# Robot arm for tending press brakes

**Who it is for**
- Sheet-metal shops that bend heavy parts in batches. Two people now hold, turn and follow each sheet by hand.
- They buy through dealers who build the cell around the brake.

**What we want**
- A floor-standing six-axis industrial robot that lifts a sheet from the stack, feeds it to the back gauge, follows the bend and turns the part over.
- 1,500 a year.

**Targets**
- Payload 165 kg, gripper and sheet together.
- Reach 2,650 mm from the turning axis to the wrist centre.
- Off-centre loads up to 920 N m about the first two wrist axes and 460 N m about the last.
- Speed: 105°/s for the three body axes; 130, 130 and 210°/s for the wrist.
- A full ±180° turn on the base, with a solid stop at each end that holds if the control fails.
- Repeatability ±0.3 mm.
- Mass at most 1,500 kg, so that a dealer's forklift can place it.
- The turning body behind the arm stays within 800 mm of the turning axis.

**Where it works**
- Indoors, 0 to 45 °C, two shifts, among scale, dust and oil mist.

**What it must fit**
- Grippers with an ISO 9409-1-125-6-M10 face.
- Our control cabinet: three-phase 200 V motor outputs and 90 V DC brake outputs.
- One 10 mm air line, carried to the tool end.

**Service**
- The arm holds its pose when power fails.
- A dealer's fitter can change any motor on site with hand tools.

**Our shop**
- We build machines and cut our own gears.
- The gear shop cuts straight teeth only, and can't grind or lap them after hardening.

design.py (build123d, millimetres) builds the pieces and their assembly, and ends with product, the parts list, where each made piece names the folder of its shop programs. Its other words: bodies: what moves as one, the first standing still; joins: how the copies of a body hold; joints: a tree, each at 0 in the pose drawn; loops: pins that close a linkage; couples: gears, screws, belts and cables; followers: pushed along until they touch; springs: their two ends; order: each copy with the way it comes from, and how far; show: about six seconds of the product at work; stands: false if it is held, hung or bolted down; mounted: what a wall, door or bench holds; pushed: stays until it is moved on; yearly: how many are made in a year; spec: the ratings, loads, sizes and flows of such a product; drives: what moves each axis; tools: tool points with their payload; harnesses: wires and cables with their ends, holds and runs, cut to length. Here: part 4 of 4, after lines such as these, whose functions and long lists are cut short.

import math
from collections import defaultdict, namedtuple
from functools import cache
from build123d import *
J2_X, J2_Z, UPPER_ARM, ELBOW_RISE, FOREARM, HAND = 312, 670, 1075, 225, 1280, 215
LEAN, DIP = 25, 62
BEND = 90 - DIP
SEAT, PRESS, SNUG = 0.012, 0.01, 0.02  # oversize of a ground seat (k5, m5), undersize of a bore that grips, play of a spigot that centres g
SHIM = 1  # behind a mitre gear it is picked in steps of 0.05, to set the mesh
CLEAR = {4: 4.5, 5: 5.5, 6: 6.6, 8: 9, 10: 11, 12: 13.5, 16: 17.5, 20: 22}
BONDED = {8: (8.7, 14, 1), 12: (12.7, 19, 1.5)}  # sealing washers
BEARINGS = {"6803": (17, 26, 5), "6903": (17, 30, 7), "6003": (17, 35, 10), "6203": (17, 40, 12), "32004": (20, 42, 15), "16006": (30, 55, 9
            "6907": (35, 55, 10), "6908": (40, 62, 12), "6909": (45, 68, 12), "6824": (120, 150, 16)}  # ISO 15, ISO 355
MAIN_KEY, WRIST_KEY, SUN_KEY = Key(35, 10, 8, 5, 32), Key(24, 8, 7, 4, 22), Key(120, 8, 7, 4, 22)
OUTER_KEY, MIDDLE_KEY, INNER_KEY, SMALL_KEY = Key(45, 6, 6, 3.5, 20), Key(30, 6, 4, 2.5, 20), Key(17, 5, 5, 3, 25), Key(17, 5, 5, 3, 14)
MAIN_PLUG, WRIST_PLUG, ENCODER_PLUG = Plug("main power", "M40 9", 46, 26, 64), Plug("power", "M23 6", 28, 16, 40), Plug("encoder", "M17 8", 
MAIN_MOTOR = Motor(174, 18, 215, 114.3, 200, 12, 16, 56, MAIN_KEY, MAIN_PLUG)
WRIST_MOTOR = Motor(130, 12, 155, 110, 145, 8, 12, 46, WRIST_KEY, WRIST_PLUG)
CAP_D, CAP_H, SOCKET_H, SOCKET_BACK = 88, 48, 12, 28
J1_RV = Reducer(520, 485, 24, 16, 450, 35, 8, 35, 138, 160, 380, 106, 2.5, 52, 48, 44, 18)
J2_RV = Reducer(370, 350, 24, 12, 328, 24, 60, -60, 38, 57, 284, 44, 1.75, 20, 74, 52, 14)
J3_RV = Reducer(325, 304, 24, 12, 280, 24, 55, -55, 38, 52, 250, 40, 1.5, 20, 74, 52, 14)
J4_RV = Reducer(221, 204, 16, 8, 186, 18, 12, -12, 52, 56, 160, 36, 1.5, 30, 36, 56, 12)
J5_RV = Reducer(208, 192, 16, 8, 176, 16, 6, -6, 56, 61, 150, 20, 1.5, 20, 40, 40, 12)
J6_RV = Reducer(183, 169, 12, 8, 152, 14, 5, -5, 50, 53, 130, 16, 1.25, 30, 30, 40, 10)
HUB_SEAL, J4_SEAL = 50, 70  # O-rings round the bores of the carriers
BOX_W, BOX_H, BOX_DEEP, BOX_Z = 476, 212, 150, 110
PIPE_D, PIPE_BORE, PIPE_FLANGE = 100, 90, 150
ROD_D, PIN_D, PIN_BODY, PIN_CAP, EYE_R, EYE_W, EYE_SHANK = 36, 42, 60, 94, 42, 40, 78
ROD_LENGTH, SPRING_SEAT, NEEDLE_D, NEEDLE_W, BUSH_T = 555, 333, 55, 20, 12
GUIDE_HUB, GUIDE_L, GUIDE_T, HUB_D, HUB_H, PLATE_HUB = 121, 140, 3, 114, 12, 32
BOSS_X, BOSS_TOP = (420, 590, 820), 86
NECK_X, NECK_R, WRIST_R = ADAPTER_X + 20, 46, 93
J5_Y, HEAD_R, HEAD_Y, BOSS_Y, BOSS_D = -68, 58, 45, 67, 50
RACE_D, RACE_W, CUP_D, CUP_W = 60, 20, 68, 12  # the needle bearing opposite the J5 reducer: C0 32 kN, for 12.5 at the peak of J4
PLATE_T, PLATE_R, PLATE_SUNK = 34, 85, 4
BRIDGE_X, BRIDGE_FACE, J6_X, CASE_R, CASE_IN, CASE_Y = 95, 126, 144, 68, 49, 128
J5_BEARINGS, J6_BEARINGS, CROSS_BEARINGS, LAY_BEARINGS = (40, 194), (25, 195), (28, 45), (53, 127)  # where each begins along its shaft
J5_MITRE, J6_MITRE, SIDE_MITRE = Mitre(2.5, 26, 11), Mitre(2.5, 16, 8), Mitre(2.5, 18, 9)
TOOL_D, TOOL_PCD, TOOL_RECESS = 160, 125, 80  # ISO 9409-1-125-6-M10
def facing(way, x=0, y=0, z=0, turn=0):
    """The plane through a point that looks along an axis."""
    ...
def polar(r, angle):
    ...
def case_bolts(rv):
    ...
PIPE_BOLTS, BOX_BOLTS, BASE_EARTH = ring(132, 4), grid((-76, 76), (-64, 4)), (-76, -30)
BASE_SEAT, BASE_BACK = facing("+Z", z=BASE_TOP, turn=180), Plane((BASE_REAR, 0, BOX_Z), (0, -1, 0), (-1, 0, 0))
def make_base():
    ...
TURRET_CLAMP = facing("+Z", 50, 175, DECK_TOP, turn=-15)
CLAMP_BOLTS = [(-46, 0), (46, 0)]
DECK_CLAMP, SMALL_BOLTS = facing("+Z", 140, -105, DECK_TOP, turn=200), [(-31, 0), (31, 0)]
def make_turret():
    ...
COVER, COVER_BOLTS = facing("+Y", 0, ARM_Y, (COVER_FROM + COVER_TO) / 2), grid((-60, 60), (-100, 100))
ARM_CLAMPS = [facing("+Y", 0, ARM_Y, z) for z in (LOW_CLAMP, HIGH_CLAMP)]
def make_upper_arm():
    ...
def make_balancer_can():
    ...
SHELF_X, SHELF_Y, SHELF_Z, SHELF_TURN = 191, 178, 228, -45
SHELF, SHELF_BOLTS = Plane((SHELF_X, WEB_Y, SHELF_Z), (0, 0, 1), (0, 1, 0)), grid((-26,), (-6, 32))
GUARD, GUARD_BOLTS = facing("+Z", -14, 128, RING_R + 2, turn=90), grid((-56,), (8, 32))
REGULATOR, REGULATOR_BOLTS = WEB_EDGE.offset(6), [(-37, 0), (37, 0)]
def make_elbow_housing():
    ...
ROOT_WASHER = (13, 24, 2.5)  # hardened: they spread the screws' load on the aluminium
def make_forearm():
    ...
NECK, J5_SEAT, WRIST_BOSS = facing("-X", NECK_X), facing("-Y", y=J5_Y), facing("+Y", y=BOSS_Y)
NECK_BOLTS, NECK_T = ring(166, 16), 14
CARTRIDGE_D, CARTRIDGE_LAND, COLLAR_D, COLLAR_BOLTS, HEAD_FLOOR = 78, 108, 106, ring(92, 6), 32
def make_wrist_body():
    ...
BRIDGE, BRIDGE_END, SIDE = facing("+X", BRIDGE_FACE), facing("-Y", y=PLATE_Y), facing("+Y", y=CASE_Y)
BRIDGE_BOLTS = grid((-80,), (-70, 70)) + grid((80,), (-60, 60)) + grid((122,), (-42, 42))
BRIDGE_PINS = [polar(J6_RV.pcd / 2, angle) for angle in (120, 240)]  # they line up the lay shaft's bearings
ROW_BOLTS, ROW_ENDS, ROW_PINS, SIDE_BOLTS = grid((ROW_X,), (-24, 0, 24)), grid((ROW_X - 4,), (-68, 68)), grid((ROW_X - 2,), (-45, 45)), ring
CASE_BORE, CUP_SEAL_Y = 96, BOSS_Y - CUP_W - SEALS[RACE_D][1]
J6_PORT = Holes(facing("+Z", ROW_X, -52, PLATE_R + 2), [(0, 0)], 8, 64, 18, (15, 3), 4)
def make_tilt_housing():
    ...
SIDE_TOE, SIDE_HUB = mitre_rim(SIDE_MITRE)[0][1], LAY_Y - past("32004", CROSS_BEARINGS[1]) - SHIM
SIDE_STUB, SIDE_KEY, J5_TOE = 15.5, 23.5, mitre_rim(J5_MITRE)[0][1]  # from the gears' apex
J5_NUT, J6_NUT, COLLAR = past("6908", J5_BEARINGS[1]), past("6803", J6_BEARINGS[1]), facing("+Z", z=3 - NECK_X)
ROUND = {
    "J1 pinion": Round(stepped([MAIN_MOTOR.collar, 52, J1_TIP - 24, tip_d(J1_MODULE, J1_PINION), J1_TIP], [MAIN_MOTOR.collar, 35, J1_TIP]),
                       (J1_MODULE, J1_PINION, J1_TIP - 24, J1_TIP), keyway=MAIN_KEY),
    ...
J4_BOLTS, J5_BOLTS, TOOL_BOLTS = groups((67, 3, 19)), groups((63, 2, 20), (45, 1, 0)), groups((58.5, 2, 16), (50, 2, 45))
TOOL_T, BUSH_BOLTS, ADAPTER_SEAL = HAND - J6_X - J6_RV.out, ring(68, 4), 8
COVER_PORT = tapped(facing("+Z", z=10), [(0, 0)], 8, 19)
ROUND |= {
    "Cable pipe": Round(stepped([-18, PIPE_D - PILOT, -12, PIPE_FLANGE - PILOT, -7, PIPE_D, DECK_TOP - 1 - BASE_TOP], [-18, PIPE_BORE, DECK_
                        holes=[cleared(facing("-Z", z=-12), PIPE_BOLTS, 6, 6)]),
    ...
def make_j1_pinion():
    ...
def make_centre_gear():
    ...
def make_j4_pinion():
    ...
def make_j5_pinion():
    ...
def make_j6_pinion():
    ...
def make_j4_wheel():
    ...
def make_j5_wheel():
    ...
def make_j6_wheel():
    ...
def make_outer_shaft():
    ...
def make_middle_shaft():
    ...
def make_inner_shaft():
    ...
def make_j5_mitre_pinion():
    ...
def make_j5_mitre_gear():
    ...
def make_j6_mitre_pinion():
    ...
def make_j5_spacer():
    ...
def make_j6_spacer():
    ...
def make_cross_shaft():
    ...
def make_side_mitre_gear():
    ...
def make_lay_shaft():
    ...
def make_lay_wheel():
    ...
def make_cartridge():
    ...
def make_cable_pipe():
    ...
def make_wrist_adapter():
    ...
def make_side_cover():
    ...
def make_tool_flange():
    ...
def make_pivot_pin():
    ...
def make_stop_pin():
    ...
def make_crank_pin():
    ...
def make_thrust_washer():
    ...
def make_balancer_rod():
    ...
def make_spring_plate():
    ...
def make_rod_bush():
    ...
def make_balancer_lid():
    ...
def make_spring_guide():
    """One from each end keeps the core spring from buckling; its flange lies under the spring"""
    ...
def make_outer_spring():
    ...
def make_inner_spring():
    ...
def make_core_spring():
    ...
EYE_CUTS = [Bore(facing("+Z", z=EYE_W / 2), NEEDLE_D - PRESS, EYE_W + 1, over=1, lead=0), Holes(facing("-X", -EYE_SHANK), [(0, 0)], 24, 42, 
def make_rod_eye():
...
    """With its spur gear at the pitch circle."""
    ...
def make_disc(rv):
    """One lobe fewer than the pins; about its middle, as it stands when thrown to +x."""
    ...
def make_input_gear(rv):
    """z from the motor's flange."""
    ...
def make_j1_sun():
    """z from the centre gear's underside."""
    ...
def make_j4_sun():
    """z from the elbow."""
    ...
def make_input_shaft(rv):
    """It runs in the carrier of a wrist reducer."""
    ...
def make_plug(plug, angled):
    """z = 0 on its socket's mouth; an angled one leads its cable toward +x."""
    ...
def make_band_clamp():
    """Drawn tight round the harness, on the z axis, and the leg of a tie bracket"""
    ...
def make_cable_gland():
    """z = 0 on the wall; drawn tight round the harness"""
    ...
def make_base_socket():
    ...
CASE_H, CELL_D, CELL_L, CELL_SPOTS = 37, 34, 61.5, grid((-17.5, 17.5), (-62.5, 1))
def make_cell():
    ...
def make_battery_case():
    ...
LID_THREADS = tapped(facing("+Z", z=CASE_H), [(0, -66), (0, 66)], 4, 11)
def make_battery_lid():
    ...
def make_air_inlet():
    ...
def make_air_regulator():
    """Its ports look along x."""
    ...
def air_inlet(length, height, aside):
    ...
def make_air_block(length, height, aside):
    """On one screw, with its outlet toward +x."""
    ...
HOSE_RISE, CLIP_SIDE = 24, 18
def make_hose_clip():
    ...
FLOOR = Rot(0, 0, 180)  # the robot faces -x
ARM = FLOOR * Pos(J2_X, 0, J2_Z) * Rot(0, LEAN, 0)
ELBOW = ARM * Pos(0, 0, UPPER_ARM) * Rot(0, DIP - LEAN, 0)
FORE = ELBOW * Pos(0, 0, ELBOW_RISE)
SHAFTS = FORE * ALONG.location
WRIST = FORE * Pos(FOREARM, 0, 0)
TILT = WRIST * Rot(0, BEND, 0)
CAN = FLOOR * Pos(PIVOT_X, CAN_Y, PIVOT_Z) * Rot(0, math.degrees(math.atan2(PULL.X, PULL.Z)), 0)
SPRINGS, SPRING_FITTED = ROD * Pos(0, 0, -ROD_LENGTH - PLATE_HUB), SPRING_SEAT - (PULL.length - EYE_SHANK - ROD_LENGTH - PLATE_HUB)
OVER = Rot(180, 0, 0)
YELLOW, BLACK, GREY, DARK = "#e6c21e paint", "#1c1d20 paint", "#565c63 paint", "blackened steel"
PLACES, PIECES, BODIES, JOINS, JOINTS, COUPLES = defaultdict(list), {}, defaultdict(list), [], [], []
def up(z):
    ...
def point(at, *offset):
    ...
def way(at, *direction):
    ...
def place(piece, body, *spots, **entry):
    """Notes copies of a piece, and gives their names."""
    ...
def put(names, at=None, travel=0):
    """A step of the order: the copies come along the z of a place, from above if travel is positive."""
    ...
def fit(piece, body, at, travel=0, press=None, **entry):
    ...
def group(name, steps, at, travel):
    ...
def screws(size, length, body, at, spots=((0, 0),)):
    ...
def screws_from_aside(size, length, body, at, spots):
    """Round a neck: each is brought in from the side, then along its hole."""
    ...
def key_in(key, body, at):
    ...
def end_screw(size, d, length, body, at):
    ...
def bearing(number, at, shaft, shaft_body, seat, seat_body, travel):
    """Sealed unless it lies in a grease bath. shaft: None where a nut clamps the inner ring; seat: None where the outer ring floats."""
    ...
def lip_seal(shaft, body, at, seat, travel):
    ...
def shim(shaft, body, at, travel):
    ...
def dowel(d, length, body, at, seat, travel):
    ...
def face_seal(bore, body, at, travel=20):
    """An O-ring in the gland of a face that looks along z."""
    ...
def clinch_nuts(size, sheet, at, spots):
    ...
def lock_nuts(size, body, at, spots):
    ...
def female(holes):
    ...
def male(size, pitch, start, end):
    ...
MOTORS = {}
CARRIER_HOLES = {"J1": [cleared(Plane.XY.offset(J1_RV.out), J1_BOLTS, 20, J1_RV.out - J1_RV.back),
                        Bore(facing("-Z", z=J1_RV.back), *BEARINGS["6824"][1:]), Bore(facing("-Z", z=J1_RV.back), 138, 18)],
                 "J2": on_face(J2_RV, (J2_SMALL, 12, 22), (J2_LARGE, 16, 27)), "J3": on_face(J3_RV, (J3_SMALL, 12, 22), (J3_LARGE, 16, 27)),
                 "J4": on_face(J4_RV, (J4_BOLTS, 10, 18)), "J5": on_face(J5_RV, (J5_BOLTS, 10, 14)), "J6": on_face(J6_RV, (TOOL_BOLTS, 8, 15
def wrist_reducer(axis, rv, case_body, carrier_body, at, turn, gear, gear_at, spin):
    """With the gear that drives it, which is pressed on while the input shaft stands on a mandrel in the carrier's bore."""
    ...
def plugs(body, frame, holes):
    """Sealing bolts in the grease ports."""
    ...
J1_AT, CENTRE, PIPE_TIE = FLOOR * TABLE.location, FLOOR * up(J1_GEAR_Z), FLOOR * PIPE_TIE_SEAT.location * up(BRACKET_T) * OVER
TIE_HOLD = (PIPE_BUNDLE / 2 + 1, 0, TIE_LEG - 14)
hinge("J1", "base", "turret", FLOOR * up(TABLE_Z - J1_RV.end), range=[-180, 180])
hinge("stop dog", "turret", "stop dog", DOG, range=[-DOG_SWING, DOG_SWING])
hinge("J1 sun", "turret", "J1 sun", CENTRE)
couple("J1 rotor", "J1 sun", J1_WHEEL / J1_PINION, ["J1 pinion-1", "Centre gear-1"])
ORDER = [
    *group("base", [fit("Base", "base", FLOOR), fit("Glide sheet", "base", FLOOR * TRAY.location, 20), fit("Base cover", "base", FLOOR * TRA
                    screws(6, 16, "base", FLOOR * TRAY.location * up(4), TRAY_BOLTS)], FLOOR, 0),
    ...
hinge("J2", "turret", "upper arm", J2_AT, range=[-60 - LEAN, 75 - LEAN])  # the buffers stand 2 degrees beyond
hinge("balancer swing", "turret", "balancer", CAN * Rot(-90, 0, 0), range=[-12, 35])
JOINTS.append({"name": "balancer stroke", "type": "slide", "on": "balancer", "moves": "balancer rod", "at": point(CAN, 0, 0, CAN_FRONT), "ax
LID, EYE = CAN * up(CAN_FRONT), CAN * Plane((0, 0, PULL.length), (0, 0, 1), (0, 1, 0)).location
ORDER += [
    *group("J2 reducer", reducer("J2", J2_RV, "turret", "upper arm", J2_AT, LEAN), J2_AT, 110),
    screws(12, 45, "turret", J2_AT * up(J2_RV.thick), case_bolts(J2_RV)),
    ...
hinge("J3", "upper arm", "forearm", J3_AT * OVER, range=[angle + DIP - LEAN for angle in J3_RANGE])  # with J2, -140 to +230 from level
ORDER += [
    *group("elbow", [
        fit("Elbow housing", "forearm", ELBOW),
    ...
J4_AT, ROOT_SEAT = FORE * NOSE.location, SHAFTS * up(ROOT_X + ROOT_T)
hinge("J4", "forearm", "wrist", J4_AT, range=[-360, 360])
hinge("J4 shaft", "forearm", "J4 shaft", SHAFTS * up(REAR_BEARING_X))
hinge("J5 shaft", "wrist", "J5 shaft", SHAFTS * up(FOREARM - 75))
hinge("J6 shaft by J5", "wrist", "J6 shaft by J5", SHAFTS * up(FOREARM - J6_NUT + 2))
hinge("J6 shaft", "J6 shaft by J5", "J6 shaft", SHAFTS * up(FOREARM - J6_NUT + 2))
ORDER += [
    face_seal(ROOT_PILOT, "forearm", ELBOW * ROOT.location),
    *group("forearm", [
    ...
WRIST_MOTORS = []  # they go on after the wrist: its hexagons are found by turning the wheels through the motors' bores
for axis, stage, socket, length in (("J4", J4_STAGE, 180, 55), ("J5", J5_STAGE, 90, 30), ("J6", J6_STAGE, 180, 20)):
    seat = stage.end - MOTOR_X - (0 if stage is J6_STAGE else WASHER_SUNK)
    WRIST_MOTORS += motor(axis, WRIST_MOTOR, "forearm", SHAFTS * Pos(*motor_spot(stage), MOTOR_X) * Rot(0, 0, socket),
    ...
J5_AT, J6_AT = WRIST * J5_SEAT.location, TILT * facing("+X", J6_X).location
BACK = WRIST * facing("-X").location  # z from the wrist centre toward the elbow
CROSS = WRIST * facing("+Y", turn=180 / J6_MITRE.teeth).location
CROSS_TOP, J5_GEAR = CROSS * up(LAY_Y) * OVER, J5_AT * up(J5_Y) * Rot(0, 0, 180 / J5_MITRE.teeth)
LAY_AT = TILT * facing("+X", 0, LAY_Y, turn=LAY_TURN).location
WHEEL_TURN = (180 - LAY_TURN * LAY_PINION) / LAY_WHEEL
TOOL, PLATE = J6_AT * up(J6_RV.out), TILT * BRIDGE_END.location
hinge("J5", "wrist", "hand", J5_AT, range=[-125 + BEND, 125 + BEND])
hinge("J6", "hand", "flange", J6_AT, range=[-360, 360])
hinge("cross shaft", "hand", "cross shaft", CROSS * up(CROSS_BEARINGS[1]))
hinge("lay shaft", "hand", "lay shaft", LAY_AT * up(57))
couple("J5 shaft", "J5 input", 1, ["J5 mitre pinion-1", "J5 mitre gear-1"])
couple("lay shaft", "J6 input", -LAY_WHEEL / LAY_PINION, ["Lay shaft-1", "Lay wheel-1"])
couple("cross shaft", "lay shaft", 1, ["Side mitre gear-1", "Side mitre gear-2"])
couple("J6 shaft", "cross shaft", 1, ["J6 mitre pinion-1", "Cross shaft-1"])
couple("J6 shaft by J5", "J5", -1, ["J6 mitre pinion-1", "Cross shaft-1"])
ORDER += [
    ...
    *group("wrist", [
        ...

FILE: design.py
        *group("cartridge", [
            fit("J5 mitre pinion", "J5 shaft", BACK),
            shim(40, "J5 shaft", BACK * up(J5_BEARINGS[0] - SHIM), 220),
            bearing("6908", BACK * up(J5_BEARINGS[0]), "J5 mitre pinion-1", "J5 shaft", "Cartridge-1", "wrist", 220),
            fit("J5 spacer", "J5 shaft", BACK, 220),
            fit("Cartridge", "wrist", BACK, 220),
            bearing("6908", BACK * up(J5_BEARINGS[1]), None, "J5 shaft", "Cartridge-1", "wrist", 70),
            fit("Lock nut", "J5 shaft", BACK * up(J5_NUT), 60, bought="self-locking ring nut GUK M40x1.5", material="steel C45", threads=[{**male(40, 1.5, 0, 12), "male": False}]),
            *group("J6 mitre pinion", [
                fit("J6 mitre pinion", "J6 shaft", BACK),
                shim(17, "J6 shaft", BACK * up(J6_BEARINGS[0] - SHIM), 210),
                bearing("6003", BACK * up(J6_BEARINGS[0]), "J6 mitre pinion-1", "J6 shaft", "J5 mitre pinion-1", "J5 shaft", 210),
                fit("J6 spacer", "J6 shaft", BACK, 210)], BACK, -210),
            bearing("6803", BACK * up(J6_BEARINGS[1]), None, "J6 shaft", "J5 mitre pinion-1", "J5 shaft", 70),
            fit("Pinion nut", "J6 shaft", BACK * up(J6_NUT), 60, bought="slotted round nut M17x1 with a locking patch", material="steel C45",
                threads=[{**male(17, 1, 0, 5), "male": False}])], BACK, 230),
        screws(5, 16, "wrist", BACK * COLLAR.location * up(-5.5), COLLAR_BOLTS),
        face_seal(COLLAR_D, "wrist", WRIST * NECK.location, 30),
        *group("J5 reducer", [
            *wrist_reducer("J5", J5_RV, "wrist", "hand", J5_AT, 90 - BEND, "J5 mitre gear", J5_GEAR, 180 / J5_MITRE.teeth),
            *end_screw(8, 30, 20, "J5 input", J5_GEAR * up(J5_TOE) * OVER)], J5_AT, 70),
        screws(8, 30, "wrist", J5_AT * up(J5_RV.thick), case_bolts(J5_RV)),
        fit("Tilt race", "wrist", CROSS * up(BOSS_Y - RACE_W), 45, press="Wrist body-1", bought="needle bearing inner ring IR 50x60x20", material="bearing steel 100Cr6"),
        put(place("Tilt housing", "hand", TILT), CROSS, 45),
        lip_seal(RACE_D, "hand", CROSS * up(CUP_SEAL_Y), "Tilt housing-1", 90),
        fit("Tilt bearing", "hand", CROSS * up(BOSS_Y - CUP_W), 90, press="Tilt housing-1", bought="drawn cup needle roller bearing HK 6012 60x68x12", material="bearing steel 100Cr6", grams=49),
        *[dowel(12, 40, "hand", PLATE * Pos(x, y, -22.5), "Tilt housing-1", 40) for x, y in ROW_PINS],
        *group("side plate", [fit("Side plate", "hand", PLATE), face_seal(HUB_SEAL, "hand", PLATE * up(PLATE_SUNK) * OVER)], J5_AT, 30),
        screws(16, 40, "hand", PLATE * up(PLATE_T - 17), ROW_ENDS),
        screws(12, 45, "hand", PLATE * up(PLATE_T - 13), ROW_BOLTS),
        screws(10, 30, "hand", PLATE * up(PLATE_T - 11) * Rot(0, 0, 90), J5_BOLTS),
        *plugs("hand", PLATE, PLATE_PORT),
        *group("lay shaft", [
            fit("Lay shaft", "lay shaft", LAY_AT),
            bearing("6907", LAY_AT * up(LAY_BEARINGS[0]), "Lay shaft-1", "lay shaft", "Tilt housing-1", "hand", -60),
            bearing("6903", LAY_AT * up(LAY_BEARINGS[1]), "Lay shaft-1", "lay shaft", "Front plate-1", "hand", 20),
            shim(17, "lay shaft", LAY_AT * up(SIDE_HUB), -30),
            key_in(SMALL_KEY, "lay shaft", LAY_AT * up(SIDE_KEY)),
            fit("Side mitre gear", "lay shaft", LAY_AT, -30, press="Lay shaft-1"),
            *end_screw(6, 22, 16, "lay shaft", LAY_AT * up(SIDE_TOE) * OVER)], LAY_AT, 130),
        *[fit("Dowel 8x24", "hand", TILT * BRIDGE.location * Pos(x, y, -12), 30, press="Tilt housing-1", bought="ISO2338 8x24") for x, y in BRIDGE_PINS],
        *group("J6 drive", [
            *wrist_reducer("J6", J6_RV, "hand", "flange", J6_AT, 0, "Lay wheel", J6_AT * up(-J6_X) * Rot(0, 0, WHEEL_TURN), WHEEL_TURN),
            fit("Front plate", "hand", TILT * BRIDGE.location, -50),
            screws(8, 30, "hand", J6_AT * up(J6_RV.thick), case_bolts(J6_RV))], J6_AT, 50),
        screws(10, 25, "hand", J6_AT * up(-10), BRIDGE_BOLTS),
        face_seal(CASE_BORE, "hand", TILT * SIDE.location),
        fit("Side cover", "hand", TILT * SIDE.location, 30),
        screws(6, 16, "hand", TILT * SIDE.location * up(4), SIDE_BOLTS),
        *plugs("hand", TILT, J6_PORT), *plugs("hand", TILT * SIDE.location, COVER_PORT),
        *group("flange", [
            fit("Tool flange", "flange", TOOL),
            face_seal(HUB_SEAL, "flange", TOOL * OVER),
            fit("End cap", "flange", TOOL * up(2.5), 20, press="Tool flange-1", bought="rubber-cased end cap 40 x 7", finish="black rubber", grams=12)], TOOL, 20),
        screws(8, 20, "flange", TOOL * up(TOOL_T - 8.5), TOOL_BOLTS)], J4_AT, 150),
    *screws_from_aside(8, 25, "wrist", SHAFTS * up(FOREARM + NECK_X + NECK_T), NECK_BOLTS),
    *WRIST_MOTORS,
]

# ---------------------------------------------------------------- what carries the harness
BOX = FLOOR * BASE_BACK.location
PANEL, GLAND = BOX * up(BOX_DEEP + PANEL_T), BOX * Pos(*GLAND_SPOT) * OVER
SOCKETS = [PANEL * Pos(*spot) for spot in SOCKET_SPOTS]
BATTERY, INLET = PANEL * Pos(*BATTERY_SPOT), PANEL * Pos(*INLET_SPOT, -2)
SHELF_AT, GUARD_AT, REGULATOR_AT = ELBOW * SHELF.location, ELBOW * GUARD.location, ELBOW * REGULATOR.location
LEVEL, SLOPING = lie_in(CABLE_LINER), lie_in(ARM_LINER)
CLAMPS = {"turret": ("Cable clamp", "turret", FLOOR * TURRET_CLAMP.location, LEVEL),  # the last of each: where the harness lies in it
          **{name: ("Arm clamp", "upper arm", ARM * plane.location, Rot(0, 0, turn) * SLOPING) for name, plane, turn in zip(("low", "high"), ARM_CLAMPS, (0, 180))},
          "elbow": ("Cable clamp", "forearm", ELBOW * facing("+Z", SHELF_X, SHELF_Y, SHELF_Z, turn=SHELF_TURN).location, LEVEL)}
OVER_THE_EAR = [[0, 0, 186], [300 * v for v in way(FLOOR, 0, 1, 0)]]  # the way of the turret's clamp, under the balancer's lid
MANIFOLD, CLIP, OUTLET = [FORE * Pos(x, 0, BOSS_TOP) for x in BOSS_X]
MANIFOLD_L, OUTLET_L = 70, 36
TOOTHED, TERMINAL = 0.8, 1  # thickness of the washer and of the ring terminal on an earth screw
# Which way each motor's power and encoder cables leave: an angle about the socket for an angled plug, or None for a straight one.
PLUG_TURNS = {"J1": (130, None), "J2": (90, 90), "J3": (-135, None), "J4": (35, None), "J5": (-35, -15), "J6": (-35, None)}
ENDS, PLUGGING = {}, []
for axis, (m, at, names) in MOTORS.items():
    mouths = Pos(m.side / 2 + SOCKET_H, 0, SOCKET_BACK - m.length), Pos(CAP_D / 2 + SOCKET_H, 0, -m.length - CAP_H / 2)
    for kind, size, mouth, turn, socket in zip(("power", "encoder"), (m.plug, ENCODER_PLUG), mouths, PLUG_TURNS[axis], (names[0], names[5])):
        plug = at * mouth * Rot(0, 90, 0) * Rot(0, 0, turn or 0)
        form = "Straight" if turn is None else "Angled"
        PLUGGING.append(fit(f"{form} {size.name} plug", "turret" if axis < "J3" else "forearm", plug, 25, bought=f"{form.lower()} circular plug {size.kind}-pin, keyed", finish="black plastic"))
        JOINS.append([PLUGGING[-1]["put"][0], socket, "press"])  # held by its union nut
        ENDS[f"{axis} {kind}"] = {"on": socket, "drawn": PLUGGING[-1]["put"][0], "by": size.kind, "keyed": "axis tag and length",
                                  **({"at": point(plug, 0, 0, size.run), "out": way(plug)} if turn is None else {"at": point(plug, size.run, 0, size.rise), "out": way(plug, 1, 0, 0)})}
ORDER += [
    *group("box", [
        fit("Connector box", "base", BOX),
        fit("Cable gland", "base", GLAND, 30, bought="cable gland M63x1.5 with O-ring and multi-hole seal, IP65", finish="black plastic", grams=130, threads=[male(GLAND_D, 1.5, 0, -18)]),
        fit("Gland nut", "base", BOX * Pos(*GLAND_SPOT, BOX_FLOOR), 30, bought="lock nut M63x1.5 for a cable gland", finish="black plastic", grams=15,
            threads=[{**male(GLAND_D, 1.5, 0, 7), "male": False}])], BOX, 50),
    screws(8, 25, "base", BOX * up(BOX_FLOOR), BOX_BOLTS),
    fit("Toothed washer 8", "base", BOX * Pos(*BASE_EARTH, BOX_FLOOR), 25, bought="toothed washer DIN 6798 A 8.4", material="spring steel", finish="zinc steel"),
    fit("Base earth screw", "base", BOX * Pos(*BASE_EARTH, BOX_FLOOR + TOOTHED + TERMINAL), 30, bought="ISO4762 M8x25", finish="zinc steel"),
    fit("Panel gasket", "base", BOX * up(BOX_DEEP - REBATE), 20),
    fit("Elbow bracket", "forearm", SHELF_AT, 40), screws(8, 16, "forearm", SHELF_AT * up(BRACKET_T), SHELF_BOLTS),
    fit("Air regulator", "forearm", REGULATOR_AT, 30, bought="air regulator with gauge and 10 mm push-in ports", finish="aluminium", grams=300),
    screws(6, 12, "forearm", REGULATOR_AT * up(3), REGULATOR_BOLTS),
    fit("Air manifold", "forearm", MANIFOLD, 30, bought="air manifold with 10 mm push-in ports", finish="aluminium", grams=400),
    fit("Hose clip", "forearm", CLIP, 30, bought="hose clip 10 mm", finish="black plastic"),
    fit("Air outlet", "forearm", OUTLET, 30, bought="self-sealing air coupling for the tool, 10 mm", finish="aluminium", grams=100),
    *[screws(8, 16, "forearm", at * up(5)) for at in (MANIFOLD, CLIP, OUTLET)],
    *PLUGGING,
    *[step for piece, body, at, lie in CLAMPS.values() for step in (
        put(place(f"{piece} liner", body, at * lie), at, 50),
        {"put": place(piece, body, at), "path": OVER_THE_EAR} if body == "turret" else fit(piece, body, at, 50),
        screws(8, 20 if body == "forearm" else 12, body, at * up(2), CLAMP_BOLTS))],
    lock_nuts(8, "forearm", CLAMPS["elbow"][2] * up(-BRACKET_T) * OVER, CLAMP_BOLTS),
    fit("Small clamp", "turret", FLOOR * DECK_CLAMP.location, 60), screws(8, 12, "turret", FLOOR * DECK_CLAMP.location * up(2), SMALL_BOLTS),
    fit("Cable cover", "upper arm", ARM * COVER.location, 30), screws(6, 12, "upper arm", ARM * COVER.location * up(2), COVER_BOLTS),
    *group("panel", [
        fit("Connector panel", "base", PANEL * up(-PANEL_T) * Rot(0, 0, 90)),
        clinch_nuts(4, "Connector panel-1", PANEL * up(-PANEL_T) * OVER, [(x, -y) for x, y in PANEL_NUTS]),
        fit("Panel earth screw", "base", PANEL * Pos(*PANEL_EARTH), 20, bought="ISO4762 M6x12", finish="zinc steel"),
        fit("Toothed washer 6", "base", PANEL * Pos(*PANEL_EARTH, -PANEL_T) * OVER, 18, bought="toothed washer DIN 6798 A 6.4", material="spring steel", finish="zinc steel"),
        fit("Nut M6", "base", PANEL * Pos(*PANEL_EARTH, -PANEL_T - TOOTHED - TERMINAL) * OVER, 18, bought="ISO4032 M6"),
        *[step for at in SOCKETS for step in (fit("Base socket", "base", at, 30, bought="heavy-duty bulkhead socket, size 24B, 400 V, with an earth rail and gasket, IP65", finish="aluminium", grams=300),
                                              screws(4, 10, "base", at * up(4), SOCKET_BOLTS))],
        fit("Air inlet", "base", INLET, 30, bought="push-in bulkhead fitting 10 mm, M16x1.5", finish="brass", threads=[male(16, 1.5, 2, -10)]),
        fit("Inlet nut", "base", PANEL * Pos(*INLET_SPOT, -PANEL_T) * OVER, 25, bought="ISO4035 M16x1.5"),
        fit("Battery case", "base", BATTERY, 20, bought="battery case for 4 D cells, 6 V, with 0.5 A fuse and gaskets", finish="black plastic", threads=female([LID_THREADS])),
        screws(4, 10, "base", BATTERY * up(3), BATTERY_BOLTS),
        put(place("Cell", "base", *[BATTERY * Pos(x, y, 3 + CELL_D / 2) * Rot(-90, 0, 0) for x, y in CELL_SPOTS], bought="alkaline cell LR20, 1.5 V", finish="steel", grams=140), BATTERY, 45),
        fit("Battery lid", "base", BATTERY * up(CASE_H), 20, bought="lid of the battery case", finish="black plastic"),
        screws(4, 12, "base", BATTERY * up(CASE_H + 3), LID_THREADS.spots)], BOX, 170),
    screws(5, 12, "base", PANEL, PANEL_BOLTS),
]

# Supply rails, all from the controller cabinet, which holds their breakers and fuses, through the two sockets of the base:
#   motors: three-phase 200 V from the six-axis amplifier. At stall torque a core carries 13.5 A, and 9.5 A at the rated 5.5 or 2.7 kW; J1 to J3
#     have each phase twice. Each has a screened cable, whose jacket ends under the clamp in the J1 pipe: in the iron base its cores run loose
#   brakes: 90 V DC, 0.4 A each, from the amplifier's brake output; cores BK+ and BK- of each power cable
#   earth: from the rail on the power socket's first-make contact, a wire each to every motor, to the base and to the panel, on bare metal
#   encoders: 5 V, 0.3 A each, and their serial pairs, from the axis control; each encoder cable
#   encoder backup: 6 V from the four cells on the panel, a pair of leads to each encoder's pins in the socket
# The stop buttons are on the cabinet and its pendant: they drop the amplifier's contactors and let the brakes fall in.
PHASES = [("U", "brown 4 mm2", 13.5), ("V", "black 4 mm2", 13.5), ("W", "grey 4 mm2", 13.5)]
BRAKE_CORES, EARTH_RAIL = [("BK+", "red 0.5 mm2", 0.4), ("BK-", "blue 0.5 mm2", 0.4)], 47  # the rail's terminals are numbered on from the 46 contacts
ENCODER_CORES = [("+5V", "red"), ("0V", "black"), ("SD", "white"), ("SDN", "brown"), ("REQ", "green"), ("REQN", "yellow"), ("+6V", "pink")]
CABLES = [{"kind": "black PU air hose", "d": 10, "from": "air inlet", "to": "regulator"}]
WIRES = [["PE", f"power.{EARTH_RAIL + k}", f"{part} earth.1", "6 mm2 green-yellow"] for k, part in enumerate(("base", "panel"), len(MOTORS))]
for k, axis in enumerate(sorted(MOTORS)):
    main, first = MOTORS[axis][0] is MAIN_MOTOR, 5 * k + 3 * min(k, 3)
    cores = [["PE", str(EARTH_RAIL + k), "1", "green-yellow 4 mm2", 0],
             *([f"{axis} {net}", str(first + pin), str(1 + pin), colour, amps] for pin, (net, colour, amps) in enumerate(PHASES * (1 + main) + BRAKE_CORES, 1))]
    WIRES += [[net, f"power.{contact}", f"jackets.{contact}", f"{colour} flex 600 V", amps] for net, contact, _, colour, amps in cores]
    CABLES += [
        {"kind": f"{len(cores)}x4 screened robot cable", "d": 15 if main else 11.8, "from": "jackets", "to": f"{axis} power", "cores": cores},
        {"kind": "7x0.25 screened robot cable", "d": 6.1, "from": "signal", "to": f"{axis} encoder",
         "cores": [[net if net[-1] == "V" else f"{axis} {net}", str(7 * k + pin), str(pin), colour, 0.3 if pin < 3 else 0.02] for pin, (net, colour) in enumerate(ENCODER_CORES, 1)]}]
    WIRES += [["+6V", "battery.1", f"signal.{7 * k + 7}", "AWG24 red", 0.01], ["0V", "battery.2", f"signal.{7 * k + 2}", "AWG24 black", 0.01]]


def end(on, by, at, offset, out, **more):
    return {"on": on, "by": by, "at": point(at, *offset), "out": way(at, *out), **more}


def hold(at, offset, along, **more):
    return {"at": point(at, *offset), "along": way(at, *along), **more}


JACKET_END = 20  # below the middle of the clamp
ENDS |= {"power": end("Connector panel-1", "heavy-duty 54", SOCKETS[0], (0, 0, -18), (0, 0, -1), drawn="Base socket-1", amps=16, keyed="coding pins", fitted_in_place=True),
         "signal": end("Connector panel-1", "heavy-duty 72", SOCKETS[1], (0, 0, -18), (0, 0, -1), drawn="Base socket-2", amps=10, keyed="coding pins", fitted_in_place=True),
         "battery": end("Battery case-1", "solder", BATTERY, (0, 0, -4), (0, 0, -1), pitch=6),
         "jackets": hold(PIPE_TIE * up(JACKET_END), TIE_HOLD, (0, 0, 1), by="strip", body="turret"),
         "base earth": end("Base earth screw-1", "ring M8", BOX, (*BASE_EARTH, BOX_FLOOR + TOOTHED), (-1, 0, 0), row=way(BOX)),
         "panel earth": end("Panel earth screw-1", "ring M6", PANEL, (*PANEL_EARTH, -PANEL_T - TOOTHED), (0, -1, 0), row=way(BOX, 0, 0, -1)),
         "air inlet": end("Air inlet-1", "fitting", INLET, (0, 0, -18), (0, 0, -1)),
         "regulator": end("Air regulator-1", "fitting", REGULATOR_AT, (-30, 0, 36), (-1, 0, 0))}
HOLDS = {"base": hold(GLAND, (0, 0, 23), (0, 0, 1), by="Cable gland-1"),
         "pipe": hold(PIPE_TIE, TIE_HOLD, (0, 0, -1), by="Band clamp-1"),
         "deck": hold(FLOOR * DECK_CLAMP.location, (0, 0, 14), (0, 1, 0), by="Small clamp-1"),
         "guard": hold(GUARD_AT, (-25, -32, 40), (0, 1, 0), tie="Cable guard-1"),
         "fan": hold(ELBOW, (-75, 10, 215), (0, -1, 0)),
         **{name: hold(at * lie, (0, 0, 0), (0, 0, 1), by=f"{piece} liner-{k}") for k, (name, (piece, _, at, lie)) in zip((1, 1, 2, 2), CLAMPS.items())}}
JACKET_GAP, CUFFS = 40, ("low", "high", "elbow")  # the jackets of the two loops end beside the clamps, and on the turret at its ear
HOLDS |= {f"{name} cuff": hold(at * lie, (0, 0, JACKET_GAP), (0, 0, 1)) for name, (_, _, at, lie) in CLAMPS.items() if name in CUFFS}
HOLDS["turret cuff"] = hold(FLOOR, (125, 275, 440), (0.87, 0.5, 0))
SLEEVE = "dark grey conduit 42"
RUNS = [
    {"via": ["power", 222, "base"], "cover": "ties"}, {"via": ["signal", 235, "base"], "cover": "ties"}, ["air inlet", 245, "base"], ["battery", 150, "signal"],
    ["power", 200, "panel earth"], ["power", 330, "base earth"],
    # The motor cables' jackets end under the pipe's clamp. Their loose, fine-stranded cores lie greased in a coil round the J1 axis,
    # which opens and closes on the glide sheet as the turret swings: 120 degrees a metre at most.
    ["base", 1400, *(point(FLOOR, *polar(r, angle), z) for r, angle, z in ((195, 140, 60), (190, 80, 40), (185, 20, 40), (175, -40, 40), (150, -100, 42), (80, -150, 60), (0, 0, 190))),
     "jackets", JACKET_END, "pipe"],
    {"via": ["pipe", 240, point(FLOOR, 60, -30, 450), "deck"], "cover": "ties"},
    ["deck", 265, point(FLOOR, 145, -225, 480), "J1 power"], ["deck", 370, point(FLOOR, 170, -190, 600), "J1 encoder"],
    ["deck", 255, "J2 power"], ["deck", 330, "J2 encoder"],
    {"via": ["pipe", 245, point(FLOOR, 20, 70, 452), "turret", 130, "turret cuff"], "cover": "grey sleeve"},
    *[{"via": [name, JACKET_GAP, f"{name} cuff"], "cover": "grey sleeve"} for name in CUFFS],
    {"via": ["turret cuff", 640, point(FLOOR, 300, 305, 480), point(ARM, 50, 305, 50), "low cuff"], "cover": SLEEVE},
    {"via": ["low", 477, point(ARM, 0, 226, 390), point(ARM, 0, 226, 620), "high"], "cover": "grey sleeve"},
    {"via": ["high cuff", 920, point(ARM, 0, 380, 880), point(ARM, 190, 450, 900), point(ELBOW, 290, 300, 170), "elbow cuff"], "cover": SLEEVE},
    {"via": ["elbow", 205, "guard"], "cover": "grey sleeve"},
    {"via": ["guard", 146, "fan"], "cover": "ties"},
    ["guard", 280, point(ELBOW, -70, 105, 310), "J5 power"], ["guard", 275, point(ELBOW, -100, 80, 300), "J5 encoder"],
    *[["fan", length, f"{axis} {kind}"] for axis, pair in (("J3", (200, 325)), ("J4", (245, 335)), ("J6", (175, 265))) for kind, length in zip(("power", "encoder"), pair)],
    ["fan", 790, point(ELBOW, 110, -200, 120), point(ELBOW, 140, -40, -90), "regulator"],
]
HARNESSES = [
    {"name": "Arm", "after": PLUGGING[-1]["put"][0], "ends": ENDS, "holds": HOLDS, "runs": RUNS, "cables": CABLES, "wires": WIRES},
    {"name": "Air link", "ends": {"a": end("Air regulator-1", "fitting", REGULATOR_AT, (30, 0, 36), (1, 0, 0)),
                                  "b": end("Air manifold-1", "fitting", MANIFOLD * air_inlet(MANIFOLD_L, 70, True).location, (0, 0, 0), (0, 0, 1))},
     "holds": {}, "runs": [["a", 620, point(FORE, 400, 0, -130), point(FORE, 380, -120, 0), "b"]], "cables": [{"kind": "black PU air hose", "d": 10, "from": "a", "to": "b"}]},
    {"name": "Tool air", "ends": {"a": end("Air manifold-1", "fitting", MANIFOLD, (-9, 0, HOSE_RISE), (1, 0, 0)),
                                  "b": end("Air outlet-1", "fitting", OUTLET, (-OUTLET_L - 22, 0, HOSE_RISE), (-1, 0, 0))},
     "holds": {"clip": hold(CLIP, (0, CLIP_SIDE, HOSE_RISE), (1, 0, 0), by="Hose clip-1")},
     "runs": [["a", 184, "clip", 176, "b"]], "cables": [{"kind": "black PU air hose", "d": 10, "from": "a", "to": "b"}]},
]

# ================================================================ the product
IRON, GEAR_STEEL, SHEET = "ductile iron", "case-hardening steel 16MnCr5", "steel DC01"
MADE = {
    ("cast iron", BLACK): ["Base"],
    (IRON, YELLOW): ["Turret", "Upper arm", "Balancer can", "Balancer lid", "Elbow housing", "Wrist body", "Tilt housing", "Side plate", "Front plate"],
    ("aluminium A356", YELLOW): ["Forearm"],
    ("aluminium A356", GREY): ["Connector box"],
    (GEAR_STEEL, "steel"): [name for name, piece in ROUND.items() if piece.teeth or piece.mitre],
    (GEAR_STEEL, DARK): ["Pivot pin", "Crank pin", "Stop pin"],
    ("alloy steel 42CrMo4", "steel"): ["Outer shaft", "Middle shaft", "Inner shaft"],
    ("alloy steel 42CrMo4", "chrome"): ["Balancer rod"],
    ("structural steel S355", DARK): ["Stop dog"],
    ("steel C45", "steel"): ["J5 spacer", "J6 spacer"],
    ("steel C45", YELLOW): ["Wrist adapter", "Rod eye", "J3 stop"],
    ("steel C45", DARK): ["Tool flange", "Cable pipe", "Spring plate", "Cartridge", "Stop fork"],
    ("aluminium 6061-T6", YELLOW): ["Side cover"],
    ("phosphor bronze", "bronze"): ["Rod bush", "Thrust washer"],
    ("PA6", "black plastic"): ["Spring guide"],
    ("PP", "black plastic"): ["Glide sheet"],
    ("foam", "black rubber"): ["Panel gasket"],
    ("rubber NBR", "black rubber"): ["Cable clamp liner", "Arm clamp liner"],
    ("spring steel", DARK): ["Outer spring", "Inner spring", "Core spring"],
    (SHEET, YELLOW): ["Rear cap", "Cable cover", "Arm clamp", "Cable clamp", "Elbow bracket", "Cable guard"],
    (SHEET, "zinc steel"): ["Tie bracket", "Small clamp", "Base cover"],
    (SHEET, GREY): ["Connector panel"],
}
for (material, finish), names in MADE.items():
    for name in names:
        PIECES[name] = {"folder": name.lower().replace(" ", "_"), "material": material, "finish": finish}
for name in ("Balancer rod", "J5 mitre pinion", "J6 mitre pinion"):
    PIECES[name]["threads"] = [male(*thread) for thread in ROUND[name].threads]
PIECES["Rod eye"]["threads"] = female(EYE_CUTS)


def drive(axis, rated, peak, speed, **more):
    stator, rotor = MOTORS[axis][2][1:3]
    return {"joint": axis, "by": [stator, rotor], "rated": rated, "peak": peak, "speed": speed, "brake": True, **more}


def pose(swing, lean, rise, roll, bend, twist, seconds):
    return {"move": {"J1": swing, "J2": lean - LEAN, "J3": rise + lean + DIP - LEAN, "J4": roll, "J5": bend + BEND, "J6": twist}, "seconds": seconds}


def copies(name, shape):
    return [at * shape for at in PLACES[name]]


if __name__ == "__main__":
    assembly = Compound(children=[
        *copies("Base", make_base()),  # Base
        *copies("Glide sheet", make_glide_sheet()),  # Glide sheet
        *copies("Base cover", make_base_cover()),  # Base cover
        *copies("Cable pipe", make_cable_pipe()),  # Cable pipe
        *copies("Turret", make_turret()),  # Turret
        *copies("Centre gear", make_centre_gear()),  # Centre gear
        *copies("J1 pinion", make_j1_pinion()),  # J1 pinion
        *copies("Tie bracket", make_tie_bracket()),  # Tie bracket
        *copies("Stop fork", make_stop_fork()),  # Stop fork
        *copies("Stop dog", make_stop_dog()),  # Stop dog
        *copies("Stop pin", make_stop_pin()),  # Stop pin
        *copies("Balancer lid", make_balancer_lid()),  # Balancer lid
        *copies("Rod bush", make_rod_bush()),  # Rod bush
        *copies("Balancer rod", make_balancer_rod()),  # Balancer rod
        *copies("Rod eye", make_rod_eye()),  # Rod eye
        *copies("Core spring", make_core_spring()),  # Core spring
        *copies("Inner spring", make_inner_spring()),  # Inner spring
        *copies("Outer spring", make_outer_spring()),  # Outer spring
        *copies("Spring guide", make_spring_guide()),  # Spring guide
        *copies("Spring plate", make_spring_plate()),  # Spring plate
        *copies("Balancer can", make_balancer_can()),  # Balancer can
        *copies("Rear cap", make_rear_cap()),  # Rear cap
        *copies("Pivot pin", make_pivot_pin()),  # Pivot pin
        *copies("Upper arm", make_upper_arm()),  # Upper arm
        *copies("Crank pin", make_crank_pin()),  # Crank pin
        *copies("Thrust washer", make_thrust_washer()),  # Thrust washer
        *copies("Elbow housing", make_elbow_housing()),  # Elbow housing
        *copies("Cable guard", make_cable_guard()),  # Cable guard
        *copies("J3 stop", make_j3_stop()),  # J3 stop
        *copies("Forearm", make_forearm()),  # Forearm
        *copies("Outer shaft", make_outer_shaft()),  # Outer shaft
        *copies("J4 wheel", make_j4_wheel()),  # J4 wheel
        *copies("Middle shaft", make_middle_shaft()),  # Middle shaft
        *copies("J5 wheel", make_j5_wheel()),  # J5 wheel
        *copies("Inner shaft", make_inner_shaft()),  # Inner shaft
        *copies("J6 wheel", make_j6_wheel()),  # J6 wheel
        *copies("J4 pinion", make_j4_pinion()),  # J4 pinion
        *copies("J5 pinion", make_j5_pinion()),  # J5 pinion
        *copies("J6 pinion", make_j6_pinion()),  # J6 pinion
        *copies("Wrist adapter", make_wrist_adapter()),  # Wrist adapter
        *copies("Wrist body", make_wrist_body()),  # Wrist body
        *copies("Cross shaft", make_cross_shaft()),  # Cross shaft
        *copies("J5 mitre pinion", make_j5_mitre_pinion()),  # J5 mitre pinion
        *copies("Cartridge", make_cartridge()),  # Cartridge
        *copies("J6 mitre pinion", make_j6_mitre_pinion()),  # J6 mitre pinion
        *copies("J5 spacer", make_j5_spacer()),  # J5 spacer
        *copies("J6 spacer", make_j6_spacer()),  # J6 spacer
        *copies("J5 mitre gear", make_j5_mitre_gear()),  # J5 mitre gear
        *copies("Tilt housing", make_tilt_housing()),  # Tilt housing
        *copies("Side plate", make_side_plate()),  # Side plate
        *copies("Side mitre gear", make_side_mitre_gear()),  # Side mitre gear
        *copies("Lay shaft", make_lay_shaft()),  # Lay shaft
        *copies("Lay wheel", make_lay_wheel()),  # Lay wheel
        *copies("Front plate", make_front_plate()),  # Front plate
        *copies("Side cover", make_side_cover()),  # Side cover
        *copies("Tool flange", make_tool_flange()),  # Tool flange
        *copies("Connector box", make_connector_box()),  # Connector box
        *copies("Elbow bracket", make_elbow_bracket()),  # Elbow bracket
        *copies("Cable clamp", make_cable_clamp()),  # Cable clamp
        *copies("Arm clamp", make_arm_clamp()),  # Arm clamp
        *copies("Small clamp", make_small_clamp()),  # Small clamp
        *copies("Cable cover", make_cable_cover()),  # Cable cover
        *copies("Panel gasket", make_panel_gasket()),  # Panel gasket
        *copies("Connector panel", make_connector_panel()),  # Connector panel
        *copies("J1 reducer case", make_reducer_case(J1_RV)),  # J1 reducer case
        *copies("J1 reducer main bearing", make_main_bearing(J1_RV)),  # J1 reducer main bearing
        *copies("J1 reducer carrier", make_carrier(J1_RV, CARRIER_HOLES["J1"])),  # J1 reducer carrier
        *copies("J1 reducer crank", make_crank(J1_RV)),  # J1 reducer crank
        *copies("J1 reducer disc", make_disc(J1_RV)),  # J1 reducer disc
        *copies("Pipe seal", make_ring(PIPE_D - 0.4, 120, 7)),  # Pipe seal
        *copies("J1 reducer centre bearing", make_ring(120.04, *BEARINGS["6824"][1:])),  # J1 reducer centre bearing
        *copies("J1 sun gear", make_j1_sun()),  # J1 sun gear
        *copies("Main motor case", make_motor_case(MAIN_MOTOR)),  # Main motor case
        *copies("Main motor stator", make_stator(MAIN_MOTOR)),  # Main motor stator
        *copies("Main motor rotor", make_rotor(MAIN_MOTOR)),  # Main motor rotor
        *copies("Main motor brake", make_brake(MAIN_MOTOR)),  # Main motor brake
        *copies("Main motor encoder", make_encoder()),  # Main motor encoder
        *copies("Main motor cap", make_encoder_cap()),  # Main motor cap
        *copies("Main motor bearing", make_motor_bearing(MAIN_MOTOR)),  # Main motor bearing
        *copies("Sealing washer 12", make_ring(*BONDED[12])),  # Sealing washer 12
        *copies("Stop buffer", make_stop_buffer()),  # Stop buffer
        *copies("Band clamp", make_band_clamp()),  # Band clamp
        *copies("Cable clamp liner", make_cable_clamp_liner()),  # Cable clamp liner
        *copies("Arm clamp liner", make_arm_clamp_liner()),  # Arm clamp liner
        *copies("J2 reducer case", make_reducer_case(J2_RV)),  # J2 reducer case
        *copies("J2 reducer main bearing", make_main_bearing(J2_RV)),  # J2 reducer main bearing
        *copies("J2 reducer carrier", make_carrier(J2_RV, CARRIER_HOLES["J2"])),  # J2 reducer carrier
        *copies("J2 reducer crank", make_crank(J2_RV)),  # J2 reducer crank
        *copies("J2 reducer disc", make_disc(J2_RV)),  # J2 reducer disc
        *copies("Eye bearing", make_ring(PIN_D + 0.03, NEEDLE_D, NEEDLE_W)),  # Eye bearing
        *copies("Rod nut", make_nut(24, 36, 21.5, 2.5)),  # Rod nut
        *copies("Pivot bearing", make_ring(PIN_D + 0.03, NEEDLE_D, NEEDLE_W)),  # Pivot bearing
        *copies("Keeper", make_keeper()),  # Keeper
        *copies("Keeper screw", make_sunk_screw()),  # Keeper screw
        *copies("Rod wiper", make_ring(ROD_D - 0.3, 44, 4)),  # Rod wiper
        *copies("Grease nipple", make_nipple()),  # Grease nipple
        *copies("J2 input gear", make_input_gear(J2_RV)),  # J2 input gear
        *copies("J3 reducer case", make_reducer_case(J3_RV)),  # J3 reducer case
        *copies("J3 reducer main bearing", make_main_bearing(J3_RV)),  # J3 reducer main bearing
        *copies("J3 reducer carrier", make_carrier(J3_RV, CARRIER_HOLES["J3"])),  # J3 reducer carrier
        *copies("J3 reducer crank", make_crank(J3_RV)),  # J3 reducer crank
        *copies("J3 reducer disc", make_disc(J3_RV)),  # J3 reducer disc
        *copies("J3 input gear", make_input_gear(J3_RV)),  # J3 input gear
        *copies("J4 sun gear", make_j4_sun()),  # J4 sun gear
        *copies("Root washer", make_ring(*ROOT_WASHER)),  # Root washer
        *copies("Sealing washer 8", make_ring(*BONDED[8])),  # Sealing washer 8
        *copies("Wrist motor case", make_motor_case(WRIST_MOTOR)),  # Wrist motor case
        *copies("Wrist motor stator", make_stator(WRIST_MOTOR)),  # Wrist motor stator
        *copies("Wrist motor rotor", make_rotor(WRIST_MOTOR)),  # Wrist motor rotor
        *copies("Wrist motor brake", make_brake(WRIST_MOTOR)),  # Wrist motor brake
        *copies("Wrist motor encoder", make_encoder()),  # Wrist motor encoder
        *copies("Wrist motor cap", make_encoder_cap()),  # Wrist motor cap
        *copies("Wrist motor bearing", make_motor_bearing(WRIST_MOTOR)),  # Wrist motor bearing
        *copies("J4 reducer case", make_reducer_case(J4_RV)),  # J4 reducer case
        *copies("J4 reducer main bearing", make_main_bearing(J4_RV)),  # J4 reducer main bearing
        *copies("J4 reducer carrier", make_carrier(J4_RV, CARRIER_HOLES["J4"])),  # J4 reducer carrier
        *copies("J4 reducer crank", make_crank(J4_RV)),  # J4 reducer crank
        *copies("J4 reducer disc", make_disc(J4_RV)),  # J4 reducer disc
        *copies("Lock nut", make_lock_nut()),  # Lock nut
        *copies("Pinion nut", make_pinion_nut()),  # Pinion nut
        *copies("J5 reducer case", make_reducer_case(J5_RV)),  # J5 reducer case
        *copies("J5 reducer main bearing", make_main_bearing(J5_RV)),  # J5 reducer main bearing
        *copies("J5 reducer carrier", make_carrier(J5_RV, CARRIER_HOLES["J5"])),  # J5 reducer carrier
        *copies("J5 reducer crank", make_crank(J5_RV)),  # J5 reducer crank
        *copies("J5 reducer disc", make_disc(J5_RV)),  # J5 reducer disc
        *copies("J5 reducer input", make_input_shaft(J5_RV)),  # J5 reducer input
        *copies("Wrist reducer case", make_reducer_case(J6_RV)),  # Wrist reducer case
        *copies("Wrist reducer main bearing", make_main_bearing(J6_RV)),  # Wrist reducer main bearing
        *copies("Wrist reducer crank", make_crank(J6_RV)),  # Wrist reducer crank
        *copies("Wrist reducer disc", make_disc(J6_RV)),  # Wrist reducer disc
        *copies("Wrist reducer input", make_input_shaft(J6_RV)),  # Wrist reducer input
        *copies("Dowel 10x40", make_dowel(10, 40)),  # Dowel 10x40
        *copies("Dowel 12x40", make_dowel(12 + SEAT, 40)),  # Dowel 12x40
        *copies("Dowel 8x24", make_dowel(8, 24)),  # Dowel 8x24
        *copies("J6 reducer carrier", make_carrier(J6_RV, CARRIER_HOLES["J6"])),  # J6 reducer carrier
        *copies("End cap", make_end_cap()),  # End cap
        *copies("Angled main power plug", make_plug(MAIN_PLUG, True)),  # Angled main power plug
        *copies("Angled power plug", make_plug(WRIST_PLUG, True)),  # Angled power plug
        *copies("Straight encoder plug", make_plug(ENCODER_PLUG, False)),  # Straight encoder plug
        *copies("Angled encoder plug", make_plug(ENCODER_PLUG, True)),  # Angled encoder plug
        *copies("Cable gland", make_cable_gland()),  # Cable gland
        *copies("Gland nut", make_nut(GLAND_D, 70, 7)),  # Gland nut
        *copies("Base earth screw", make_screw(8, 25)),  # Base earth screw
        *copies("Toothed washer 8", make_ring(8.4, 15, TOOTHED)),  # Toothed washer 8
        *copies("Toothed washer 6", make_ring(6.4, 11, TOOTHED)),  # Toothed washer 6
        *copies("Air regulator", make_air_regulator()),  # Air regulator
        *copies("Air manifold", make_air_block(MANIFOLD_L, 70, True)),  # Air manifold
        *copies("Hose clip", make_hose_clip()),  # Hose clip
        *copies("Air outlet", make_air_block(OUTLET_L, 36, False)),  # Air outlet
        *copies("Nut M8", make_nut(8, 13, 6.8, 2.4)),  # Nut M8
        *copies("Clinch nut M4", make_clinch_nut(4)),  # Clinch nut M4
        *copies("Panel earth screw", make_screw(6, 12)),  # Panel earth screw
        *copies("Nut M6", make_nut(6, 10, 5.2)),  # Nut M6
        *copies("Base socket", make_base_socket()),  # Base socket
        *copies("Air inlet", make_air_inlet()),  # Air inlet
        *copies("Inlet nut", make_nut(16, 24, 8)),  # Inlet nut
        *copies("Battery case", make_battery_case()),  # Battery case
        *copies("Cell", make_cell()),  # Cell
        *copies("Battery lid", make_battery_lid()),  # Battery lid
        *copies("Bearing 32004 inner", make_race("32004", True)),  # Bearing 32004 inner
        *copies("Bearing 32004 outer", make_race("32004", False)),  # Bearing 32004 outer
        *copies("Bearing 6003 inner", make_race("6003", True)),  # Bearing 6003 inner
        *copies("Bearing 6003 outer", make_race("6003", False)),  # Bearing 6003 outer
        *copies("Bearing 16006 inner", make_race("16006", True)),  # Bearing 16006 inner
        *copies("Bearing 16006 outer", make_race("16006", False)),  # Bearing 16006 outer
        *copies("Bearing 6203 inner", make_race("6203", True)),  # Bearing 6203 inner
        *copies("Bearing 6203 outer", make_race("6203", False)),  # Bearing 6203 outer
        *copies("Bearing 6803 cage", make_cage("6803")),  # Bearing 6803 cage
        *copies("Bearing 6803 inner", make_race("6803", True)),  # Bearing 6803 inner
        *copies("Bearing 6803 outer", make_race("6803", False)),  # Bearing 6803 outer
        *copies("Tilt race", make_ring(BOSS_D, RACE_D, RACE_W)),  # Tilt race
        *copies("Tilt bearing", make_ring(RACE_D + 0.04, CUP_D, CUP_W)),  # Tilt bearing
        *copies("Bearing 6824 inner", make_race("6824", True, balls=True)),  # Bearing 6824 inner
        *copies("Bearing 6824 outer", make_race("6824", False, balls=True)),  # Bearing 6824 outer
        *copies("Bearing 6903 inner", make_race("6903", True)),  # Bearing 6903 inner
        *copies("Bearing 6903 outer", make_race("6903", False)),  # Bearing 6903 outer
        *copies("Bearing 6907 inner", make_race("6907", True)),  # Bearing 6907 inner
        *copies("Bearing 6907 outer", make_race("6907", False)),  # Bearing 6907 outer
        *copies("Bearing 6908 inner", make_race("6908", True, balls=True)),  # Bearing 6908 inner
        *copies("Bearing 6908 outer", make_race("6908", False, balls=True)),  # Bearing 6908 outer
        *copies("Bearing 6909 inner", make_race("6909", True)),  # Bearing 6909 inner
        *copies("Bearing 6909 outer", make_race("6909", False)),  # Bearing 6909 outer
        *copies("End washer 22", make_ring(CLEAR[6], 22, 3)),  # End washer 22
        *copies("End washer 30", make_ring(CLEAR[8], 30, 3)),  # End washer 30
        *copies("End washer 44", make_ring(CLEAR[8], 44, 3)),  # End washer 44
        *copies("Key 10x8x32 shaft 35", make_key(MAIN_KEY)),  # Key 10x8x32 shaft 35
        *copies("Key 5x5x14 shaft 17", make_key(SMALL_KEY)),  # Key 5x5x14 shaft 17
        *copies("Key 5x5x25 shaft 17", make_key(INNER_KEY)),  # Key 5x5x25 shaft 17
        *copies("Key 6x4x20 shaft 30", make_key(MIDDLE_KEY)),  # Key 6x4x20 shaft 30
        *copies("Key 6x6x20 shaft 45", make_key(OUTER_KEY)),  # Key 6x6x20 shaft 45
        *copies("Key 8x7x22 shaft 120", make_key(SUN_KEY)),  # Key 8x7x22 shaft 120
        *copies("Key 8x7x22 shaft 24", make_key(WRIST_KEY)),  # Key 8x7x22 shaft 24
        *copies("Lip seal 30", make_lip_seal(30)),  # Lip seal 30
        *copies("Lip seal 38", make_lip_seal(38)),  # Lip seal 38
        *copies("Lip seal 50", make_lip_seal(50)),  # Lip seal 50
        *copies("Lip seal 58", make_lip_seal(58)),  # Lip seal 58
        *copies("Lip seal 65", make_lip_seal(65)),  # Lip seal 65
        *copies("Lip seal 60", make_lip_seal(60)),  # Lip seal 60
        *copies("O ring 100", make_o_ring(100, 2.5)),  # O ring 100
        *copies("O ring 106", make_o_ring(106, 2.5)),  # O ring 106
        *copies("O ring 114", make_o_ring(114, 2.5)),  # O ring 114
        *copies("O ring 118", make_o_ring(118, 2.5)),  # O ring 118
        *copies("O ring 153", make_o_ring(153, 1.5)),  # O ring 153
        *copies("O ring 160", make_o_ring(160, 2.5)),  # O ring 160
        *copies("O ring 177", make_o_ring(177, 1.5)),  # O ring 177
        *copies("O ring 187", make_o_ring(187, 1.5)),  # O ring 187
        *copies("O ring 281", make_o_ring(281, 1.5)),  # O ring 281
        *copies("O ring 329", make_o_ring(329, 1.5)),  # O ring 329
        *copies("O ring 451", make_o_ring(451, 1.5)),  # O ring 451
        *copies("O ring 50", make_o_ring(50, 2.5)),  # O ring 50
        *copies("O ring 70", make_o_ring(70, 2.5)),  # O ring 70
        *copies("O ring 96", make_o_ring(96, 2.5)),  # O ring 96
        *copies("Screw M10x25", make_screw(10, 25)),  # Screw M10x25
        *copies("Screw M10x30", make_screw(10, 30)),  # Screw M10x30
        *copies("Screw M12x16", make_screw(12, 16)),  # Screw M12x16
        *copies("Screw M12x35", make_screw(12, 35)),  # Screw M12x35
        *copies("Screw M12x45", make_screw(12, 45)),  # Screw M12x45
        *copies("Screw M16x40", make_screw(16, 40)),  # Screw M16x40
        *copies("Screw M16x50", make_screw(16, 50)),  # Screw M16x50
        *copies("Screw M16x70", make_screw(16, 70)),  # Screw M16x70
        *copies("Screw M20x160", make_screw(20, 160)),  # Screw M20x160
        *copies("Screw M4x10", make_screw(4, 10)),  # Screw M4x10
        *copies("Screw M4x12", make_screw(4, 12)),  # Screw M4x12
        *copies("Screw M5x12", make_screw(5, 12)),  # Screw M5x12
        *copies("Screw M5x16", make_screw(5, 16)),  # Screw M5x16

        *copies("Screw M6x12", make_screw(6, 12)),  # Screw M6x12
        *copies("Screw M6x16", make_screw(6, 16)),  # Screw M6x16
        *copies("Screw M8x12", make_screw(8, 12)),  # Screw M8x12
        *copies("Screw M8x16", make_screw(8, 16)),  # Screw M8x16
        *copies("Screw M8x20", make_screw(8, 20)),  # Screw M8x20
        *copies("Screw M8x25", make_screw(8, 25)),  # Screw M8x25
        *copies("Screw M8x30", make_screw(8, 30)),  # Screw M8x30
        *copies("Screw M8x40", make_screw(8, 40)),  # Screw M8x40
        *copies("Screw M8x45", make_screw(8, 45)),  # Screw M8x45
        *copies("Screw M8x55", make_screw(8, 55)),  # Screw M8x55
        *copies("Shim 17", make_shim(17)),  # Shim 17
        *copies("Shim 20", make_shim(20)),  # Shim 20
        *copies("Shim 24", make_shim(24)),  # Shim 24
        *copies("Shim 30", make_shim(30)),  # Shim 30
        *copies("Shim 40", make_shim(40)),  # Shim 40
        *copies("Shim 45", make_shim(45)),  # Shim 45
        *copies("Shim 120", make_shim(120)),  # Shim 120
    ])

product = {
    "name": "Six-axis industrial robot, 165 kg, for press brake tending",
    "yearly": 1500,
    "pieces": PIECES,
    "bodies": BODIES,
    "joins": JOINS,
    "joints": JOINTS,
    "couples": COUPLES,
    "followers": [{"joint": "stop dog", "between": ["Stop dog-1", "Base-1"], "pushed": True}],
    "loops": [{"between": ["balancer rod", "upper arm"], "at": point(EYE), "axis": way(EYE)}],
    "springs": [{"copy": f"{name} spring-1", "from": ["balancer", point(CAN, 0, 0, SPRING_SEAT - flange)], "to": ["balancer rod", point(SPRINGS, 0, 0, flange)]}
                for name, flange in (("Outer", 0), ("Inner", 0), ("Core", GUIDE_T))],
    # Rated: the lesser of the reducer's rating and the motor's stall torque through the gears: 30 N m x 170 x 0.8 at J1 and x 193 x 0.8 at J2 and J3;
    # 12 N m x 136, 148 and 109 at the wrist, whose load may ask 920, 920 and 460 N m.
    # Weight and payload ask 3750 N m of J3 and 9500 of J2. The balancer leaves the J2 drive 4150 at most in a forward reach, and 4500 in a backward one.
    # The J6 motor turns with J4 as well as with J5
    "drives": [drive("J1", 4000, 10000, 105), drive("J2", 4410, 11000, 105), drive("J3", 4600, 11000, 105),
               drive("J4", 1225, 3000, 130), drive("J5", 1000, 2500, 130, **{"with": "J4"}), drive("J6", 600, 1500, 210, **{"with": "J5"})],
    "tools": [{"on": "Tool flange-1", "at": point(TOOL, 0, 0, TOOL_T), "payload_kg": 165}],
    "order": ORDER,
    "harnesses": HARNESSES,
    "show": [pose(0, 38, -58, 0, -32, 0, 0.7), pose(0, 5, -20, 0, -70, 90, 0.9), pose(150, -10, -25, 0, -65, 0, 1.8), pose(150, 20, -28, 0, -62, 0, 0.8),
             pose(150, 28, -5, 0, -45, 0, 1), pose(60, -25, 5, 180, -85, 180, 1.6), pose(0, LEAN, -DIP, 0, -BEND, 0, 1.6)],
    "stands": False,
    "mounted": ["Base-1"],
    "spec": {"grams": 1320000, "volts": 200, "mates": [["Tool flange-1", f"PCD {TOOL_PCD}"]]},
}
